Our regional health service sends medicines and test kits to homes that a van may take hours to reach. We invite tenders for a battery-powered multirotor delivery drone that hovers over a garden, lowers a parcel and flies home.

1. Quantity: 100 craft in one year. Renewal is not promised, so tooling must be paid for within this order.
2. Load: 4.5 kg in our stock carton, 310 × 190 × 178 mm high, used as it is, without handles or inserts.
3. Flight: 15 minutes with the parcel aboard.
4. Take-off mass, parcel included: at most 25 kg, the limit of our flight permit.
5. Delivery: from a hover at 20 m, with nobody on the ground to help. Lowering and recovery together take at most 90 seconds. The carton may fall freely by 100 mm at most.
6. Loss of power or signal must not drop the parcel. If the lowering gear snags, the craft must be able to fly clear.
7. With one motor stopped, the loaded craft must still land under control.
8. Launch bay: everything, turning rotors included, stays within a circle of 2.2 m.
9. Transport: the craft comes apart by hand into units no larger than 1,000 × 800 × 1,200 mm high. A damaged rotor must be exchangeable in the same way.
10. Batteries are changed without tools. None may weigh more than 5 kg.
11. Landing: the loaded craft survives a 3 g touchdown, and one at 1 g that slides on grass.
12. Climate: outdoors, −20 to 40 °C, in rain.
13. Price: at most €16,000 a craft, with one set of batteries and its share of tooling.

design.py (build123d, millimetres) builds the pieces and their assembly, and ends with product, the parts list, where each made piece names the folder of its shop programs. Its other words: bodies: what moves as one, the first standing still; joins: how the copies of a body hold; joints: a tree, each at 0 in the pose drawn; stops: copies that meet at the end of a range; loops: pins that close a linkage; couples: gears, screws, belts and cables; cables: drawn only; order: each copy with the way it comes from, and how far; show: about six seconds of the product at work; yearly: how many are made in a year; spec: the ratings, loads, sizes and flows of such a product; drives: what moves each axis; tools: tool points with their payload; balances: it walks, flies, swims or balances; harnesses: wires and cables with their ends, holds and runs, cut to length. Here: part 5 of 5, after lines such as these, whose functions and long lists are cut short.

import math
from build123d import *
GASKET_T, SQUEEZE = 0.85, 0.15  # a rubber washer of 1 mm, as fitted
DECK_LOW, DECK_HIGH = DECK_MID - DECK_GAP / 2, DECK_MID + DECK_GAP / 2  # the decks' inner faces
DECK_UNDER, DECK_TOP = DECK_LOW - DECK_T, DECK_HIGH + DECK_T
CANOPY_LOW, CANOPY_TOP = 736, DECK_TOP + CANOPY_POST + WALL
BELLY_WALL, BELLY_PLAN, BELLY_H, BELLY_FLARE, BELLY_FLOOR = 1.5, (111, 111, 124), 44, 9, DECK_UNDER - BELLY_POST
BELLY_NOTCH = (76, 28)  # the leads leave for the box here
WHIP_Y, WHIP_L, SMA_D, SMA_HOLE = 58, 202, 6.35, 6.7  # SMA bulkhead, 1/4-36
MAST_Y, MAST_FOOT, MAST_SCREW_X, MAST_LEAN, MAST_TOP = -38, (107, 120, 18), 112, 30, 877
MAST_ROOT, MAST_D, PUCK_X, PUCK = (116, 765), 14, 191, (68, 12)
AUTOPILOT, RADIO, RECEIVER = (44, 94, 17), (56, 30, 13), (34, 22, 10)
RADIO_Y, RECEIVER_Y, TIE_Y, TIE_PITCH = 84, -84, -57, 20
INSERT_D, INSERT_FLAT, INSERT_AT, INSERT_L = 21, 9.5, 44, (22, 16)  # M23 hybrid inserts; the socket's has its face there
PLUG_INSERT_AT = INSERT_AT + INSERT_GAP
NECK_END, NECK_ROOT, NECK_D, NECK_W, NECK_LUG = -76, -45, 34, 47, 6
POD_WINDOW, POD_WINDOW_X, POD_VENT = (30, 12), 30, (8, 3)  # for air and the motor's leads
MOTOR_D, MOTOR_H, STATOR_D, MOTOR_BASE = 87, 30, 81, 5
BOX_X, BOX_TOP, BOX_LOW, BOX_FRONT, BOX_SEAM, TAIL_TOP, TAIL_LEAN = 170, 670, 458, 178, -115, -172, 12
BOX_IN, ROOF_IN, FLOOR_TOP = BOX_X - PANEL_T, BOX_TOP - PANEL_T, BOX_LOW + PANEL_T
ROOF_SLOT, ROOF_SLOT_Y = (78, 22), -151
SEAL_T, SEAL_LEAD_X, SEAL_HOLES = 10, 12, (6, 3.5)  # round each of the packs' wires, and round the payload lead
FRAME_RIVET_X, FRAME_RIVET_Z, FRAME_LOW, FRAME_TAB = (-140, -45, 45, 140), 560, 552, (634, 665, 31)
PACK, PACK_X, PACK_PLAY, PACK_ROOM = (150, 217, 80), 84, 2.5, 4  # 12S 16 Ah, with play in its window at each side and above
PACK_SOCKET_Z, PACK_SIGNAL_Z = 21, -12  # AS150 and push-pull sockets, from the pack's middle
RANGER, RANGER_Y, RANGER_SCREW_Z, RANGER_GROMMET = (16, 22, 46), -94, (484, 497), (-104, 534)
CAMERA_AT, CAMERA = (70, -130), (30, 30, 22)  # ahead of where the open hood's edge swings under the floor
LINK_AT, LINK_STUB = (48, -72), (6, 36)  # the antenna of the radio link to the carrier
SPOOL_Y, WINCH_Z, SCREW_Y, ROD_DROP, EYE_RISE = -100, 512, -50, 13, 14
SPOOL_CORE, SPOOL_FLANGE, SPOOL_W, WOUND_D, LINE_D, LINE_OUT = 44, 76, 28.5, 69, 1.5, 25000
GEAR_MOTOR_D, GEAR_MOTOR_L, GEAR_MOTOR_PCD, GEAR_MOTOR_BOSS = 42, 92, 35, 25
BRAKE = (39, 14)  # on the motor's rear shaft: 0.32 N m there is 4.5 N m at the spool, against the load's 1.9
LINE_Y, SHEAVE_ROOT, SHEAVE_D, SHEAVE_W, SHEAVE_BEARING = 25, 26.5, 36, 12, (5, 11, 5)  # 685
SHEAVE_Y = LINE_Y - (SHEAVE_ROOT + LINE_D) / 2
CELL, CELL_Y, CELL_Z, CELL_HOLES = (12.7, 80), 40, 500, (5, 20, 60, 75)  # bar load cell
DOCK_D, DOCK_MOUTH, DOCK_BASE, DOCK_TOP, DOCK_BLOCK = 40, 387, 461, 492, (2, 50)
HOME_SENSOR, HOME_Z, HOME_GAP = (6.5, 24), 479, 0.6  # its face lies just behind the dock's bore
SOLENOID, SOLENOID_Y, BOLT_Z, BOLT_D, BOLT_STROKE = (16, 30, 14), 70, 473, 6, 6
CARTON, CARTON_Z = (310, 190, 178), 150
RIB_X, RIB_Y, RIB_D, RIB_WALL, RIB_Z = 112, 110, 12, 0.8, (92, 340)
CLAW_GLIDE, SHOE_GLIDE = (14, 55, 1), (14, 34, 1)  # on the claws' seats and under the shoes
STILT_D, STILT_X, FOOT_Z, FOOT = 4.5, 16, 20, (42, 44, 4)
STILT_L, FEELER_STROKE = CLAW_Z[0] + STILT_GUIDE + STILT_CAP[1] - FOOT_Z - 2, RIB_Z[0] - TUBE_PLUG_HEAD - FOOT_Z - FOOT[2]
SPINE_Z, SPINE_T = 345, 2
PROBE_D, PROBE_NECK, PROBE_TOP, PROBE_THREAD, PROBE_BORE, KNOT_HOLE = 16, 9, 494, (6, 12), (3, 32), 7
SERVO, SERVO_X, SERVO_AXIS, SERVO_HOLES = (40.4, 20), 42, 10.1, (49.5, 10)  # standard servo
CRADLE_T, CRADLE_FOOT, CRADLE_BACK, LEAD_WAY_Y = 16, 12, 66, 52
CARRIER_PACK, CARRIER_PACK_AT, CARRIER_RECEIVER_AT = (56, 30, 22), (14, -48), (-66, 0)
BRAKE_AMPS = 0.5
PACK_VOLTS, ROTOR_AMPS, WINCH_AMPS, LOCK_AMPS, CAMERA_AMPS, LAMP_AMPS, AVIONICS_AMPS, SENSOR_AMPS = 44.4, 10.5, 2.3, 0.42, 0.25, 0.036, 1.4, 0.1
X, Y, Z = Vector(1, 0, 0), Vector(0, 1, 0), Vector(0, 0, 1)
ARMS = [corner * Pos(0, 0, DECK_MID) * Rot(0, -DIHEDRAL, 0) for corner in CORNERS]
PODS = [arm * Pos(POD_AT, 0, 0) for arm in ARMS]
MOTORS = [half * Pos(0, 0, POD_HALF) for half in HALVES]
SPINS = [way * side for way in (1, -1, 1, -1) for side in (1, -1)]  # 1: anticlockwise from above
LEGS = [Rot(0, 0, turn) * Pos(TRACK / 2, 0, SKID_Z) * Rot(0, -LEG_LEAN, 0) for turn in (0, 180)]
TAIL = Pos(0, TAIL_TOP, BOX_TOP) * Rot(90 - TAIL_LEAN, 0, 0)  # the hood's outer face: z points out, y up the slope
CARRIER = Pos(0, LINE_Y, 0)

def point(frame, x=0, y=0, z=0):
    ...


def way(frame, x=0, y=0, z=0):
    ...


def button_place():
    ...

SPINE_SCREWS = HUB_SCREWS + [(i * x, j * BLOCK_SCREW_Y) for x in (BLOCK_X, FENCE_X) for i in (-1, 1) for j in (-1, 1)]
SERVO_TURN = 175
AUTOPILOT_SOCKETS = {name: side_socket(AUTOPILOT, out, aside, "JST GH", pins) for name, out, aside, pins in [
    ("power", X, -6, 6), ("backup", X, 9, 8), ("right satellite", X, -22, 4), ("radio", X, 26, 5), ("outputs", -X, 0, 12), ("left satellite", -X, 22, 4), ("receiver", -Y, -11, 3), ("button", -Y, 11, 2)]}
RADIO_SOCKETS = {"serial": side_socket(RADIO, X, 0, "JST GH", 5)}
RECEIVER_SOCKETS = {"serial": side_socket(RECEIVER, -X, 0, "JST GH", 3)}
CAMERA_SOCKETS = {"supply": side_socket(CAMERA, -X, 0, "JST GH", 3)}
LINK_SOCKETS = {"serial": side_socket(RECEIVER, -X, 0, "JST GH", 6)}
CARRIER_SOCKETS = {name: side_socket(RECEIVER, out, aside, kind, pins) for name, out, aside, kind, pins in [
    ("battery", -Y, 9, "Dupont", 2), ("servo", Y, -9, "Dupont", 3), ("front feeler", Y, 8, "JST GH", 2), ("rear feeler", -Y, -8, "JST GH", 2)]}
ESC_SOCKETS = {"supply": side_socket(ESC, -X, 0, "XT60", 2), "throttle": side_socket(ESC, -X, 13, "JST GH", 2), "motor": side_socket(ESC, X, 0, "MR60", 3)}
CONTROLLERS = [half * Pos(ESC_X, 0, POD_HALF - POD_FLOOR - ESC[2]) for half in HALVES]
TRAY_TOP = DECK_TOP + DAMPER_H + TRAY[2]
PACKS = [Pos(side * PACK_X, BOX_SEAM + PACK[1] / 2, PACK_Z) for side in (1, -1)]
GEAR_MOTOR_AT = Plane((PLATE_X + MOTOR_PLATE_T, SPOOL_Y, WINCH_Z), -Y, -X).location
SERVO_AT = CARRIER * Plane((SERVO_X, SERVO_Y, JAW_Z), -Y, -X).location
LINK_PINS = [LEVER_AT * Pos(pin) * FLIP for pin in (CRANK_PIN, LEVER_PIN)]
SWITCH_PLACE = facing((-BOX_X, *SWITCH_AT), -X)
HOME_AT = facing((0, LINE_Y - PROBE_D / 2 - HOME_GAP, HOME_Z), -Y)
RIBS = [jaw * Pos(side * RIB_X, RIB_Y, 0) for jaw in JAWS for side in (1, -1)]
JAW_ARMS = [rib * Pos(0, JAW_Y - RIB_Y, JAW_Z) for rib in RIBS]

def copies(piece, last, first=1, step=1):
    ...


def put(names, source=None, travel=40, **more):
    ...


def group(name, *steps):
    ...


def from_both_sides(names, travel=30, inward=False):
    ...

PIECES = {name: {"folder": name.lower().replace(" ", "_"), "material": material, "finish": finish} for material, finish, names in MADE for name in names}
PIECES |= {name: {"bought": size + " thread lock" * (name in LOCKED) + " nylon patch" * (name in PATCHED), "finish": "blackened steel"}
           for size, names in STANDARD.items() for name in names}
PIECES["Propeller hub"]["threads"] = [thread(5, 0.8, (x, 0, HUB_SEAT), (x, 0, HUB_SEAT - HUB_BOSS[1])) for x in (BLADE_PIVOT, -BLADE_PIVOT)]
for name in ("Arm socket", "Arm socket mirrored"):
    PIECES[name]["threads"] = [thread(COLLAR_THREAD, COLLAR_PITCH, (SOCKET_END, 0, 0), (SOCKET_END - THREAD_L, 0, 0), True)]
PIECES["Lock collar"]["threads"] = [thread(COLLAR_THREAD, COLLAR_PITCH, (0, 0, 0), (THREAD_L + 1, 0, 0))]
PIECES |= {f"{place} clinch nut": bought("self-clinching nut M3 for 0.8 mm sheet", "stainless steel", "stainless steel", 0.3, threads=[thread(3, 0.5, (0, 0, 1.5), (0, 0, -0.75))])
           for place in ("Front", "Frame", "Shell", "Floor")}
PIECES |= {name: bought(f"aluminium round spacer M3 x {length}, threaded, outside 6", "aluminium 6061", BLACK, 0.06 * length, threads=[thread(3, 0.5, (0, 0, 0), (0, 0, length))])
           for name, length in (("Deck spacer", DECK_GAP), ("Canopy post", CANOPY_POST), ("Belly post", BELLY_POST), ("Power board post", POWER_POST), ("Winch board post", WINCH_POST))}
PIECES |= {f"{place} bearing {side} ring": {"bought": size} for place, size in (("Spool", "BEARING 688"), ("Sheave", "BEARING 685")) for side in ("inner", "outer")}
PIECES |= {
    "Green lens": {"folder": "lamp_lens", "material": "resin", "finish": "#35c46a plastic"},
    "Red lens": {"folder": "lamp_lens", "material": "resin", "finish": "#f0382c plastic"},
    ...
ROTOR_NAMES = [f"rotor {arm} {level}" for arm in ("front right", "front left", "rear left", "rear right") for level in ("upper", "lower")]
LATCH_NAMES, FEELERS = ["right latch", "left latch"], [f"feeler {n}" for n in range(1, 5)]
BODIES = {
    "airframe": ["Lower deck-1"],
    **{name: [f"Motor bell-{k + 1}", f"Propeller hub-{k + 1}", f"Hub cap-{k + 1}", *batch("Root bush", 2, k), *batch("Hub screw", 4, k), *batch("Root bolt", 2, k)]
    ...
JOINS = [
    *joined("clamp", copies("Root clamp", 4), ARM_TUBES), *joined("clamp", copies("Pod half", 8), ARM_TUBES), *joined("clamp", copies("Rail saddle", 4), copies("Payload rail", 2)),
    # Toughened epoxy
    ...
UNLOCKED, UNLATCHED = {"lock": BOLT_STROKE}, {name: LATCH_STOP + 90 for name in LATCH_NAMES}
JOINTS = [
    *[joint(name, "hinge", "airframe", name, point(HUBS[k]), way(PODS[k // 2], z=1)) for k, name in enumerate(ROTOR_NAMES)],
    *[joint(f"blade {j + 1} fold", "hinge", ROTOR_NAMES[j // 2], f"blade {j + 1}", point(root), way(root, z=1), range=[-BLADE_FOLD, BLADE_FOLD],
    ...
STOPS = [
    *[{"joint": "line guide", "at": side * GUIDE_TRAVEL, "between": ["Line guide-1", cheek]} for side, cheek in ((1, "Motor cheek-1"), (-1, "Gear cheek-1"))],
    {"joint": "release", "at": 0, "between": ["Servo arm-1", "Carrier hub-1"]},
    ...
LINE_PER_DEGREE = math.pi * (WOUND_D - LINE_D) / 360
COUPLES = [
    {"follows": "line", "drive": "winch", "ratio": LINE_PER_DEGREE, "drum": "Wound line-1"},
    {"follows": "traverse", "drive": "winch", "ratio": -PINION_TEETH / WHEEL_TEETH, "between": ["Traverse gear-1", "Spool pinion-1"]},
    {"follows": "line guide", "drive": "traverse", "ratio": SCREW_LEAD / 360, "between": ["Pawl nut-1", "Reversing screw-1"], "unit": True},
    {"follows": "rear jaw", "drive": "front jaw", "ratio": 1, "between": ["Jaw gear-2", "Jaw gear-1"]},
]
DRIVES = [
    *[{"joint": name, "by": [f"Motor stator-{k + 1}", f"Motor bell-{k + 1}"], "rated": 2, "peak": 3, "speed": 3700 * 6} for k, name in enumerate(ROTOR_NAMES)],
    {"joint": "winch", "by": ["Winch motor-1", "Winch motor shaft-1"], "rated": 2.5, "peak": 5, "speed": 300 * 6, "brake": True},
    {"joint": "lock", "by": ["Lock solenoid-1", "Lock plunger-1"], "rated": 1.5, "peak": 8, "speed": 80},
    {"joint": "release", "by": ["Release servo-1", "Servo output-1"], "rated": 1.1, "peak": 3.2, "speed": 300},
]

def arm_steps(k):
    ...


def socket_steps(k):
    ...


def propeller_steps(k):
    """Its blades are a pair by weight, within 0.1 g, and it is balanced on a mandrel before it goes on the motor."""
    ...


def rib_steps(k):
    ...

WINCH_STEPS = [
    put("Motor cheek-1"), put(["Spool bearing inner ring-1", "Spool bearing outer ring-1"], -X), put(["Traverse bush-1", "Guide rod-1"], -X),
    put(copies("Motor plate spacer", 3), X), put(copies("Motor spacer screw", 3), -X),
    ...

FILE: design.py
BOX_STEPS = [
    put("Pack shelf-1"), put(copies("Pack runner", 4) + copies("Pack pad", 2), Z),
    group("pack frame", put("Pack frame-1"), put(copies("Frame clinch nut", 4), -Z, 10), put(copies("Pack mouth", 2), -Y)),
    put("@pack frame", -Y), put(copies("Frame rivet", 4), -Y), put("Keeper post-1", Y), put("Keeper post screw-1", -Z), put("Keeper post screw-2", -Y),
    put("Cross beam-1", -Z), group("winch", *WINCH_STEPS), put("@winch", -Z, 60), put(copies("Cheek screw", 6), Z),
    group("shell", put("Box shell-1"), put(copies("Shell clinch nut", 2), -X), put("Roof grommet-1", Z), put("Roof seal-1", Z),
          put(copies("Pack yoke", 2), -Z)), put("@shell", Z, 230), *from_both_sides(copies("Shelf rivet", 6)), put("Side grommet-1", X),
    put("Switch washer-1", -X), put("Main switch-1", -X), put("Switch nut-1", X),
    group("front", put("Box front-1"), put(copies("Front clinch nut", 4), -Z)), put("@front", Y), *from_both_sides(copies("Front rivet", 4)),
    *from_both_sides(copies("Leg knuckle", 2), 100), put(copies("Knuckle screw", 4), -Z, 110), put(copies("Knuckle doubler", 2), -Z, 120),
    put("Shell clinch nut-3", -X), put("Wall screw-1", X),
    put(copies("Rail saddle", 4), Z), put(copies("Saddle screw", 8), Z),
    group("floor", put("Box floor-1"), *from_both_sides(copies("Floor clinch nut", 6), inward=True), put("Floor clinch nut-7", -Y),
          put(["Drop camera-1", "Link radio-1", *copies("Winch board post", 4)], Z), put(copies("Floor unit screw", 6), -Z),
          put("Winch board-1", Z), put(copies("Winch board screw", 4), Z)), put("@floor", -Z, 120),
    *from_both_sides(copies("Floor screw", 4)), put("Floor screw-5", Y), put("Rangefinder-1", X), put(copies("Rangefinder screw", 2), X),
    *[step for k, leg in enumerate(LEGS) for step in (
        group(f"leg {k + 1}", put(f"Skid-{k + 1}"), put(f"Skid tee-{k + 1}", Y, 420), put(f"Skid cap-{2 * k + 1}", way(leg, y=1), 60),
              put(f"Skid cap-{2 * k + 2}", way(leg, y=-1), 60), put(f"Leg tube-{k + 1}", way(leg, z=1), 60), put(f"Tee bolt-{k + 1}", way(leg, x=1), 60),
              put(f"Tee nut-{k + 1}", way(leg, x=-1)), put(f"Leg plug-{k + 1}", way(leg, z=1), 60)),
        put(f"@leg {k + 1}", way(leg, z=-1)), put(f"Ball lock pin-{k + 1}", way(leg, y=1)))],
]
CARRIER_STEPS = [
    put("Carrier spine-1"),
    group("hub", put("Carrier hub-1"), put(["Release servo-1", "Servo output-1"], Z), put(copies("Servo screw", 4), -X), put("Servo arm-1", -X, 10),
          put("Servo arm screw-1", -X)), put("@hub", Z), put("Docking probe-1", Z, 70), put("Probe screw-1", -Z), put("Dock buffer-1", Z, 120), put("Probe pin-1", X),
    put(copies("Shaft block", 2), Z), put("Jaw gear-1", path=[[0, -45, 0], [0, 0, 60]]), put("Jaw gear-2", path=[[0, -10, 0], [0, 0, 60]]), put("Jaw lever-1", Z),
    put(copies("Jaw shaft", 2), -X, 360), put([*copies("Gear pin", 2), "Lever pin-1"], Z), put("Jaw link-1", Z), put(copies("Link screw", 2), -X, 20),
    put(["Carrier battery-1", "Carrier receiver-1"], Z), *[step for k in range(4) for step in rib_steps(k)],
    *from_both_sides(copies("Fence block", 2)), put(copies("Spine screw", len(SPINE_SCREWS)), -Z), put("Carton-1", X, 340), put(copies("Fence rod", 2), -Z, 60),
    put(copies("Fence tip", 2), -Z),
]
ORDER = [
    put("Lower deck-1"), put(copies("Rail hanger", 4), -Z), put(copies("Hanger screw", 8), Z), *[step for k in range(4) for step in socket_steps(k)],
    put(copies("Deck screw", 16), -Z, 80),
    put(copies("Deck spacer", 6) + copies("Power board post", 4) + copies("Receiver mast", 2), Z), put(copies("Lower deck screw", 10) + copies("Mast screw", 2), -Z),
    put(copies("Belly post", 4), -Z, 80), put(copies("Belly screw", 4), Z, 60),
    put("Power board-1", Z, 60), put(copies("Power board screw", 4), Z),
    group("upper deck", put("Upper deck-1"), put(copies("Canopy post", 4), Z), put(copies("Upper deck screw", 10, 7), -Z), put(copies("Tray damper", 4), Z),
          put("Autopilot tray-1", Z, 60), put(["Autopilot-1", "Telemetry radio-1", "Control receiver-1"], Z, 60)),
    put("@upper deck", Z, 110), put(copies("Deck screw", 32, 17) + copies("Upper deck screw", 6) + copies("Mast screw", 4, 3), Z), put(copies("Satellite receiver", 2), Z),
    group("canopy", put("Canopy-1"), put("Antenna washer-1", Z), put("Whip antenna-1", Z), put("Antenna nut-1", -Z), put("Button washer-1", way(button_place(), z=1)),
          put("Arming button-1", way(button_place(), z=1)), put("Button nut-1", way(button_place(), z=-1))),
    put("@canopy", Z, 170), put(copies("Canopy washer", 4), Z), put(copies("Canopy screw", 4), Z),
    put("Belly-1", -Z, 80), put(copies("Belly screw", 8, 5), -Z), *[step for k in range(4) for step in arm_steps(k)],
    group("box", *BOX_STEPS), put("@box", -Z, 60), put(copies("Payload rail", 2), -Y, 400),
    *from_both_sides(copies("Hanger set screw", 4)), *from_both_sides(copies("Saddle pinch screw", 4)),
    group("carrier", *CARRIER_STEPS), put("@carrier", -Z, 120, aside={"Lock plunger-1": [0, BOLT_STROKE, 0]}),
    put(copies("Battery pack", 2), -Y, 320), put("Pack keeper-1", -Y, 100), put(copies("Keeper thumb screw", 2), -Y, 100),
    group("hood", put("Tail hood-1"), put("Hood bumper-1", way(TAIL, z=-1)), *from_both_sides(copies("Hood guide", 2), inward=True), *from_both_sides(copies("Hood screw", 2)),
          put(copies("Latch washer", 2), way(TAIL, z=1)), put(copies("Hood latch", 2), way(TAIL, z=1)), put(copies("Latch cam", 2), way(TAIL, z=-1)),
          put(copies("Latch screw", 2), way(TAIL, z=-1))),
    put("@hood", path=[list(way(TAIL, y=-14)), [0, -120, 0]]), put(copies("Hinge washer", 2), -Z), *from_both_sides(copies("Hinge screw", 2)),
    *[step for k in range(8) for step in propeller_steps(k)],
]



def power(ref, **more):
    return {"board": "Power board-1", "ref": ref, **more}


def winch(ref, **more):
    return {"board": "Winch board-1", "ref": ref, **more}


def end(copy, by, place, **more):
    """place: z is the way out, and x runs along the row."""
    return {"on": copy, "by": by, "at": list(point(place)), "out": list(way(place, z=1)), "row": list(way(place, x=1)), **more}


def mouth(at, out, row):
    return Plane(at, row, out).location


def plugged(copy, frame, socket, **more):
    place, kind, pins = socket
    return end(copy, f"{kind} {pins}", frame * place, **more)


def autopilot(socket, **more):
    return plugged("Autopilot-1", Pos(0, 0, TRAY_TOP), AUTOPILOT_SOCKETS[socket], **more)


def taped(copy, at, along, **more):
    return {"by": "tape", "on": copy, "at": list(at), "along": list(along), **more}


def under_deck(x, thickness):
    return {"tie": "Lower deck-1", "at": [x, TIE_Y, DECK_UNDER - thickness / 2], "along": [0, -1, 0]}


def through_roof(x):
    return {"by": "Roof seal-1", "at": [x, ROOF_SLOT_Y, BOX_TOP + 1], "along": [0, 0, -1], "after": "@box"}


def lead(name, after, first, last, nets, via, cover=None, braid_to="a", **holds):
    """A harness without branches, wired pin to pin; nets: (net, wire, amps), or None for a free pin. Braid guards it from its first end to the hold braid_to."""
    via = ["a", *[list(stop) if isinstance(stop, tuple) else stop for stop in via], "b"]
    cut = via.index(braid_to)
    runs = [{"via": stops, "cover": kind} if kind else stops for stops, kind in ((via[:cut + 1], "braid"), (via[cut:], cover)) if len(stops) > 1]
    return {"name": name, "after": after, "ends": {"a": first, "b": last}, "holds": holds, "runs": runs,
            "wires": [[net[0], f"a.{pin}", f"b.{pin}", *net[1:]] for pin, net in enumerate(nets, 1) if net]}


def fine(net, colour, amps=0.01):
    return net, f"AWG28 silicone {colour}", amps


def supplied(amps, *signals, rail="+5V"):
    return [fine(rail, "red", amps), *[net and fine(net, colour) for net, colour in zip(signals, ("white", "yellow", "green"))], fine("GND", "black", amps)]


def controller_end(j, socket, **more):
    return plugged(f"Motor controller-{j + 1}", CONTROLLERS[j], ESC_SOCKETS[socket], **more)


def arm_wires(k):
    """Net, wire and amps of the ten contacts of an arm's connector."""
    supply = [("GND", "AWG14 silicone black", ROTOR_AMPS), ("VBAT", "AWG14 silicone red", ROTOR_AMPS)]
    return [*supply, *supply, *[wire for n in (1, 2) for wire in (fine(f"PWM{2 * k + n}", "white"), fine("GND", "black"))],
            fine("VLAMP", "orange", LAMP_AMPS), fine("GND", "black", LAMP_AMPS)]


def arm_feed(k):
    """From the power board to the socket, where the arm plugs in as it is pushed home."""
    n = k + 1
    ends = {"joint": end(f"Plug insert-{n}", "M23 10", ARMS[k] * mouth((INSERT_AT - INSERT_L[0], 0, 0), -X, Y), drawn=f"Socket insert-{n}", after=f"@arm {n}"),
            "signals": power(f"J{n + 10}", keyed="only its own edge is in reach"),
            **{level: power(f"J{2 * k + i}", keyed="all eight are the same rail") for i, level in enumerate(LEVELS, 1)}}
    pins = [f"{level}.{pin}" for level in LEVELS for pin in (1, 2)] + [f"signals.{pin}" for pin in range(1, 7)]
    return {"name": f"Arm feed {n}", "after": "Power board screw-4", "ends": ends, "holds": {"root": {"at": list(point(ARMS[k], 5)), "along": list(way(ARMS[k], x=1))}},
            "runs": [["signals", 75, "root"], *[[level, 58, "root"] for level in LEVELS], ["root", 17, "joint"]],
            "wires": [[net, pin, f"joint.{contact}", *wire] for contact, (pin, (net, *wire)) in enumerate(zip(pins, arm_wires(k)), 1)]}


def arm_loom(k):
    n, pod = k + 1, PODS[k]
    ends = {"joint": end(f"Socket insert-{n}", "M23 10", ARMS[k] * mouth((PLUG_INSERT_AT + INSERT_L[1], 0, 0), X, Y), drawn=f"Plug insert-{n}", after=f"@arm {n}"),
            "lamp": {"board": f"Light board-{n}", "ref": "J1", "out": list(way(pod, x=-1))}}
    runs = [{"via": ["joint", 335, "tip"], "cover": "braid"}, ["tip", 120, "lamp"]]
    for j, level in enumerate(LEVELS, 2 * k):
        ends |= {level: controller_end(j, "supply", keyed="both are the same rail"), level + " throttle": controller_end(j, "throttle", keyed="each reaches its own side only")}
        runs += [["tip", 41, level], ["tip", 54, level + " throttle"]]
    pins = [f"{level}{plug}.{pin}" for plug in ("", " throttle") for level in LEVELS for pin in (1, 2)] + ["lamp.1", "lamp.2"]
    return {"name": f"Arm loom {n}", "after": f"Arm clip-{n}", "ends": ends, "holds": {"tip": {"at": list(point(pod, NECK_END)), "along": list(way(pod, x=1))}}, "runs": runs,
            "wires": [[net.replace("VLAMP", "VLAMP>+12V"), f"joint.{contact}", pin, *wire] for contact, (pin, (net, *wire)) in enumerate(zip(pins, arm_wires(k)), 1)]}


def motor_leads(j):
    return lead(f"Motor leads {j + 1}", f"Motor controller-{j + 1}", controller_end(j, "motor"),
                end(f"Motor stator-{j + 1}", "lead", MOTORS[j] * mouth((POD_WINDOW_X + 1, 0, MOTOR_BASE + 3), -Z, Y), pitch=4),
                [(phase, f"AWG16 silicone {colour}", 1.5 * ROTOR_AMPS) for phase, colour in zip("UVW", ("red", "yellow", "black"))], [23])


def pack_leads(n, side):
    """Braid guards them at the deck's edge. They dip under their plug, so that water drips off before it."""
    x = side * SEAL_LEAD_X
    return lead(f"Pack leads {n}", "Power board screw-4", power(f"J{n + 8}", out=[0, 0, -1]),
                end(f"Battery pack-{n}", "AS150", PACKS[n - 1] * mouth((0, -PACK[1] / 2, PACK_SOCKET_Z), -Y, X), after=f"Battery pack-{n}", keyed="the packs are alike"),
                [("VBAT", "AWG8 silicone red", PACK_AMPS), ("GND", "AWG8 silicone black", PACK_AMPS)],
                [60, "tie", 130, (side * 16, -118, 724), "roof", 128, (side * 22, -153, 627), (side * 55, -160, 623)], braid_to="tie",
                tie=under_deck(side * TIE_PITCH, 12.4), roof=through_roof(x))


def pack_signals(n, side):
    return lead(f"Pack signals {n}", "Winch board screw-4", winch(f"J{n + 9}", keyed="the packs are alike"),
                end(f"Battery pack-{n}", "push-pull 4", PACKS[n - 1] * mouth((0, -PACK[1] / 2, PACK_SIGNAL_Z), -Y, X), after=f"Battery pack-{n}", keyed="the packs are alike"),
                [fine(f"OFF{n}", "blue"), fine("GND", "black"), fine("CAN_H", "white"), fine("CAN_L", "yellow")],
                [(140, 105)[n - 1], "floor", 190, (side * PACK_X, -168, 570)], "twisted", floor=taped("Box floor-1", (-10 + 25 * side, -192, ON_FLOOR), X))


def feeler_lead(n, name):
    """Up the rib, through the arm's web, and in a loop over the jaw's shaft."""
    side, arm = (1, -1)[n - 1], JAW_ARMS[n]
    return lead(f"Feeler lead {n}", f"Arm pin-{n + 1}", end(f"Feeler switch-{n}", "lead", RIBS[n] * mouth((0, 0, RIB_Z[0] + 18), Z, X), pitch=1.3),
                plugged("Carrier receiver-1", RECEIVER_AT, CARRIER_SOCKETS[name], fitted_in_place=True, keyed="each reaches its own side only"), [fine("TOUCH", "white"), fine("GND", "black")],
                [314, point(RIBS[n], z=RIB_Z[1]), point(arm, 0, 80, -15), point(arm, 0, 50, 4), "arm", 85, point(CARRIER, -92, side * 36, 384), point(CARRIER, -76, side * 34, 362)], "twisted",
                arm={"tie": f"Jaw arm-{n + 1}", "at": list(point(arm, 0, 28, 5)), "along": list(way(arm, y=-10, z=1))})


def satellite_lead(n, side, name):
    up, root = Z.rotate(Axis.Y, side * MAST_LEAN), Vector(side * MAST_ROOT[0], MAST_Y, MAST_ROOT[1])
    return lead(f"Satellite lead {n}", f"Satellite receiver-{n}", end(f"Satellite receiver-{n}", "lead", mouth(root + up * (MAST_TOP - root.Z) / up.Z, -up, Y), pitch=1.1),
                autopilot(name, keyed="both are the same bus"), supplied(SENSOR_AMPS, "CAN_H", "CAN_L"),
                [188, tuple(root + up * 12), (side * 108, MAST_Y, 764), (side * 96, -37, 778), "deck", 70, (side * 56, -22, DECK_HIGH), (side * 45, -22, 810)], "twisted",
                deck=taped("Upper deck-1", (side * 76, -36, DECK_HIGH - 1.2), X * -side))


LEVELS, RECEIVER_AT = ("upper", "lower"), CARRIER * Pos(*CARRIER_RECEIVER_AT, SPINE_Z)
PACK_AMPS = (8 * ROTOR_AMPS + WINCH_AMPS) / 2
WINCH_SUPPLY = [("VWINCH", "AWG20 silicone red", WINCH_AMPS), ("GND", "AWG20 silicone black", WINCH_AMPS)]
ON_FLOOR = FLOOR_TOP + 1.6
HARNESSES = [
    *[motor_leads(j) for j in range(8)], *[harness(k) for harness in (arm_feed, arm_loom) for k in range(4)],
    pack_leads(1, 1), pack_leads(2, -1), pack_signals(1, 1), pack_signals(2, -1), feeler_lead(1, "front feeler"), feeler_lead(2, "rear feeler"),
    satellite_lead(1, 1, "right satellite"), satellite_lead(2, -1, "left satellite"),
    lead("Autopilot supply", "@upper deck", power("J16"), autopilot("power"),
         [*[fine("+5V", "red", AVIONICS_AMPS / 2)] * 2, None, fine("VSENSE", "white"), *[fine("GND", "black", AVIONICS_AMPS / 2)] * 2], [65, (55, -4, 798)]),
    lead("Autopilot backup", "@upper deck", power("J18"), autopilot("backup"),
         [*[fine("+5VB", "red", AVIONICS_AMPS / 2)] * 2, fine("CAN_H", "white"), fine("CAN_L", "yellow"), None, None, *[fine("GND", "black", AVIONICS_AMPS / 2)] * 2], [70, (55, 9, 798)]),
    lead("Autopilot outputs", "@upper deck", power("J17"), autopilot("outputs"),
         [fine("GND", "black"), *[fine(f"PWM{n}", "white") for n in range(1, 9)], fine("TX", "yellow"), fine("RX", "green"), fine("GND", "black")], [70, (-55, 0, 798)]),
    lead("Radio lead", "Telemetry radio-1", autopilot("radio", keyed="the lead works either way round"), plugged("Telemetry radio-1", Pos(0, RADIO_Y, DECK_TOP), RADIO_SOCKETS["serial"]),
         supplied(2 * SENSOR_AMPS, "TX>RX", "RX>TX", "RTS>CTS"), [80, (40, 42, 812), (43, 72, 804)], "twisted"),
    lead("Receiver lead", "Control receiver-1", autopilot("receiver"), plugged("Control receiver-1", Pos(0, RECEIVER_Y, DECK_TOP), RECEIVER_SOCKETS["serial"]),
         supplied(SENSOR_AMPS, "SBUS"), [55, (-32, -72, 804)], "twisted"),
    # The canopy's two leads let it be lifted clear before they are unplugged.
    lead("Button lead", "@upper deck", autopilot("button"), end("Arming button-1", "solder", button_place() * mouth((0, 0, GASKET_T - 18), -Z, X), pitch=4),
         [fine("ARM", "white"), fine("GND", "black")], [68, (20, -61, 806), "deck", 145, (90, -60, 800), (68, -86, 802), (24, -76, 808)], "twisted",
         deck=taped("Upper deck-1", (62, -48, DECK_TOP + 1.2), X)),
    {"name": "Antenna pigtail", "after": "@upper deck", "runs": [["a", 15, "radio", 130, [-48, 86, 806], [-59, 68, 802], [-38, 56, 804], [-10, 58, 818], "b"]],
     "holds": {"radio": taped("Telemetry radio-1", (-24, RADIO_Y, DECK_TOP + RADIO[2] + 0.8), -X)},
     "ends": {"a": end("Telemetry radio-1", "U.FL", mouth((-8, RADIO_Y, DECK_TOP + RADIO[2]), Z, Y), exit=[-1, 0, 0]),
              "b": end("Whip antenna-1", "lead", mouth((0, WHIP_Y, CANOPY_TOP + GASKET_T - 10), -Z, X))},
     "cables": [{"kind": "coax", "d": 1.13, "from": "a", "to": "b"}]},
    lead("Payload lead", "Power board screw-4", power("J15"), winch("J1", after="@box"),
         [*WINCH_SUPPLY, fine("TX", "yellow"), fine("RX", "green"), fine("CAN_H", "white"), fine("CAN_L", "blue")],
         [31, "tie", 65, "sill", 62, "roof", 178, (0, -152, 590), (-30, -138, 560), "frame", 110, (-120, -135, 530)], "twisted", braid_to="tie",
         tie=under_deck(6, 5), sill=taped("Belly-1", (0, -113, BELLY_FLOOR + BELLY_H - BELLY_NOTCH[1] + 0.9), -Y, after="Belly-1"),
         roof=through_roof(0), frame=taped("Pack frame-1", (-75, BOX_SEAM - 2.1, FRAME_RIVET_Z - 1), -X, after="@box")),
    lead("Winch motor lead", "@floor", end("Winch motor-1", "lead", GEAR_MOTOR_AT * mouth((GEAR_MOTOR_D / 2 - 2, 0, 5 - GEAR_MOTOR_L), X, Y), pitch=2), winch("J2"),
         [*WINCH_SUPPLY, fine("SPEED", "blue"), fine("DIR", "white"), fine("RUN", "green"), fine("ENC_A", "yellow"), fine("ENC_B", "orange")],
         [150, (132, -143, 495), "floor", 150, (-70, -152, 505)], "braid", floor=taped("Box floor-1", (24, -152, FLOOR_TOP + 2.5), -X)),
    lead("Brake lead", "@floor", end("Winch brake-1", "lead", GEAR_MOTOR_AT * mouth((BRAKE[0] / 2, 0, -GEAR_MOTOR_L - BRAKE[1] / 2), X, Y), pitch=2), winch("J7"),
         [fine("VOUT", "red", BRAKE_AMPS), fine("BRAKE", "blue", BRAKE_AMPS)], [125, (140, -152, 490), "right", 96, "left", 82, (-60, -162, 495)], "twisted",
         **{name: taped("Box floor-1", (x, -158, ON_FLOOR), -X) for name, x in (("right", 80), ("left", -15))}),
    {"name": "Dock loom", "after": "@floor",
     "ends": {"board": winch("J3"), "lock": end("Lock solenoid-1", "lead", mouth((0, SOLENOID_Y + SOLENOID[1] / 2, BOLT_Z), Y, X), pitch=2),
              "home": end("Home sensor-1", "lead", HOME_AT * mouth((0, 0, HOME_SENSOR[1]), Z, X), pitch=1.3)},
     "holds": {name: taped("Box floor-1", (-36, y, ON_FLOOR), -Y) for name, y in (("front", 95), ("middle", 15), ("rear", -66))},
     "runs": [{"via": via, "cover": "twisted"} for via in (["lock", 115, [0, 124, BOLT_Z], [-18, 136, 468], "front", 81, "middle", 82, "rear", 85, [-66, -96, 488], "board"],
                                                           ["home", 90, [-14, -36, 466], "rear"])],
     "wires": [[net, pin, f"board.{n}", *wire] for n, (pin, (net, *wire)) in enumerate([
         ("lock.1", fine("VOUT", "red", LOCK_AMPS)), ("lock.2", fine("LOCK", "blue", LOCK_AMPS)), ("lock.3", fine("BOLT", "white")), ("lock.4", fine("GND", "black")),
         ("home.1", fine("VOUT", "brown")), ("home.2", fine("HOME", "yellow")), ("home.3", fine("GND", "black"))], 1)]},
    lead("Link radio lead", "Winch board screw-4", plugged("Link radio-1", Pos(*LINK_AT, FLOOR_TOP), LINK_SOCKETS["serial"]), winch("J8"),
         supplied(SENSOR_AMPS, "LINK_TX", "LINK_RX"), [70, "floor", 75, (-66, -108, 492)], "twisted", floor=taped("Box floor-1", (-26, -104, ON_FLOOR), -X)),
    lead("Main switch lead", "@floor", end("Main switch-1", "solder", SWITCH_PLACE * mouth((0, 0, GASKET_T - 18), -Z, X), pitch=2.4), winch("J9"),
         [fine("OFF1", "blue"), fine("GND", "black"), fine("OFF2", "white"), fine("GND", "black")], [140, (-115, -110, 520)], "twisted"),
    lead("Load cell lead", "@floor", end("Load cell-1", "lead", mouth((0, CELL_Y + CELL[1], CELL_Z + CELL[0] / 2), Y, X), pitch=1.1), winch("J4"),
         supplied(0.01, "CELL+", "CELL-", rail="+3V3"), [115, (-20, 142, 490), "front", 107, "rear", 125, (-88, -86, 492)], "twisted",
         front=taped("Box floor-1", (-44, 85, ON_FLOOR), -Y), rear=taped("Box floor-1", (-44, -20, ON_FLOOR), -Y)),
    lead("Rangefinder lead", "Rangefinder screw-2", end("Rangefinder-1", "lead", mouth((BOX_X + RANGER[0] / 2, RANGER_Y, BOX_LOW + RANGER[2]), Z, Y), pitch=1.1),
         winch("J5", fitted_in_place=True), supplied(SENSOR_AMPS, "SCL", "SDA"),
         [140, (190, -99, 526), (BOX_X, *RANGER_GROMMET), (150, -116, 542), "right", 117, "left", 115, (-62, -130, 530)], "sleeve",
         **{name: taped("Pack frame-1", (x, BOX_SEAM - 1.8, FRAME_RIVET_Z - 4.5), -X) for name, x in (("right", 95), ("left", -20))}),
    lead("Camera lead", "Winch board screw-4", plugged("Drop camera-1", Pos(*CAMERA_AT, FLOOR_TOP), CAMERA_SOCKETS["supply"]), winch("J6"),
         supplied(CAMERA_AMPS, None, rail="VOUT"), [78, "floor", 125, (-58, -122, 490), (-100, -118, 500)], "twisted", floor=taped("Box floor-1", (-24, CAMERA_AT[1], ON_FLOOR), -X)),
    lead("Carrier battery lead", "Carrier receiver-1",
         end("Carrier battery-1", "lead", CARRIER * mouth((CARRIER_PACK_AT[0] - CARRIER_PACK[0] / 2, CARRIER_PACK_AT[1] - 4, SPINE_Z + 5), -X, Y), pitch=2.5),
         plugged("Carrier receiver-1", RECEIVER_AT, CARRIER_SOCKETS["battery"]), [("+7V4", "AWG22 silicone red", 1.5), ("GND", "AWG22 silicone black", 1.5)], [60], "bonded"),
    lead("Servo lead", "Carrier receiver-1", end("Release servo-1", "lead", SERVO_AT * mouth((-SERVO_AXIS, 0, -22), -X, Y), pitch=1.7),
         plugged("Carrier receiver-1", RECEIVER_AT, CARRIER_SOCKETS["servo"]),
         [("PULSE", "AWG22 silicone white", 0.01), ("+7V4", "AWG22 silicone red", 1.5), ("GND", "AWG22 silicone black", 1.5)],
         [92, point(CARRIER, 76, 98, 364), point(CARRIER, 88, 72, 352), "right", 75, "left", 70, point(CARRIER, -48, 47, 349)], "sleeve",
         **{name: taped("Carrier spine-1", point(CARRIER, x, LEAD_WAY_Y, SPINE_Z + 2.1), -X) for name, x in (("right", 66), ("left", -9))}),
]


def rotors(turns):
    return {name: 360 * turns * spin for name, spin in zip(ROTOR_NAMES, SPINS)}


def lowered(drop):
    """The line paid out so far, with the feelers pushed in by the ground."""
    pushed = max(0, drop - TOUCH_DOWN)
    return {"winch": drop / LINE_PER_DEGREE, "sheave": math.degrees(drop / (LINE_Y - SHEAVE_Y)), **{name: pushed for name in FEELERS}}


# The jaws open only while the autopilot allows it and both feeler switches are closed; the line still bears the load then.
# For loading, a hand pushes the two feelers in.
TOUCH_DOWN = FOOT_Z - SHOE_GLIDE[2] - 0.5
SET_DOWN = TOUCH_DOWN + FEELER_STROKE - 3
DELIVERY = [UNLOCKED, lowered(TOUCH_DOWN), lowered(SET_DOWN), {"release": SERVO_TURN}, {"parcel": CARTON_Z - SET_DOWN}, lowered(0) | {"parcel": CARTON_Z}, {"lock": 0}]

product = {
    "name": "Delivery drone: coaxial octocopter with winch and parcel carrier",
    "yearly": 100,
    "pieces": PIECES,
    "bodies": BODIES,
    "joins": JOINS,
    "joints": JOINTS,
    "stops": STOPS,
    "loops": [{"between": ["link", "front jaw"], "at": list(point(LINK_PINS[1])), "axis": list(X)}],
    "couples": COUPLES,
    "drives": DRIVES,
    "tools": [{"on": "Carrier hub-1", "at": [0, LINE_Y, SPINE_Z], "payload_kg": 4.5}],
    "balances": True,
    "harnesses": HARNESSES,
    # Rails: VBAT 44.4 V from the two fused packs feeds the eight controllers (power board J1 to J8, arm feeds and looms; throttles J11 to J14): 86 A in hover,
    # at most 136 A in a climb, by the autopilot's limit, and more only in bursts before it acts. A pack's AWG8 leads and AS150 bear 68 A without end, and the whole hover for as long as a landing takes.
    # The power board has three converters, each on its own 2 A fuse: 5 V 3.5 A (J16) and a second 5 V (J18) for the autopilot, which feeds its three receivers
    # and the radio, and VLAMP 12 V, 1 A fuse, for the lamps. VWINCH 44.4 V, 5 A fuse (J15, payload lead), feeds the winch board, and the motor's driver and
    # encoder (J2). The winch board makes VOUT 12 V, 1.5 A fuse, for the brake (J7; without current it holds), lock solenoid, bolt contact and home sensor (J3)
    # and camera (J6), 3.3 V for load cell (J4), and 5 V for rangefinder (J5) and the link to the carrier (J8). The carrier has 7.4 V of its own for radio, servo and feelers.
    # Each pack reports current, charge and temperature by CAN (winch board J10 and J11, payload lead, J18). The main switch (J9) is wired straight to the packs'
    # remote-off inputs: pushed in, it makes the whole craft dead without any program, and a broken wire does not. The arming button and the remote stop make
    # the autopilot cut all throttles. The one cord is the winch line.
    "cables": [{"d": LINE_D, "finish": "#d8d25a plastic", "through": [
        ["airframe", [0, SPOOL_Y + 16, WINCH_Z + 31.5], [0, 2, -1]], ["line guide", [0, SCREW_Y, WINCH_Z + EYE_RISE], [0, 1, 0]],
        ["airframe", [0, SHEAVE_Y, WINCH_Z + LINE_Y - SHEAVE_Y], [0, 1, 0]], ["airframe", [0, LINE_Y, WINCH_Z], [0, 0, -1]],
        ["airframe", [0, LINE_Y, DOCK_TOP], [0, 0, -1]], ["carrier", [0, LINE_Y, PROBE_TOP - PROBE_BORE[1] + 2], [0, 0, -1]]]}],
    "order": ORDER,
    "show": [{"move": rotors(k + 1) | move, "seconds": 1, "steady": True} for k, move in enumerate(DELIVERY)],
    "spec": {"grams": 20100, "volts": 44.4, "watts": 3900, "run_hours": 0.25, "use": "outdoor", "celsius": [-20, 40], "rpm": 3700},
}
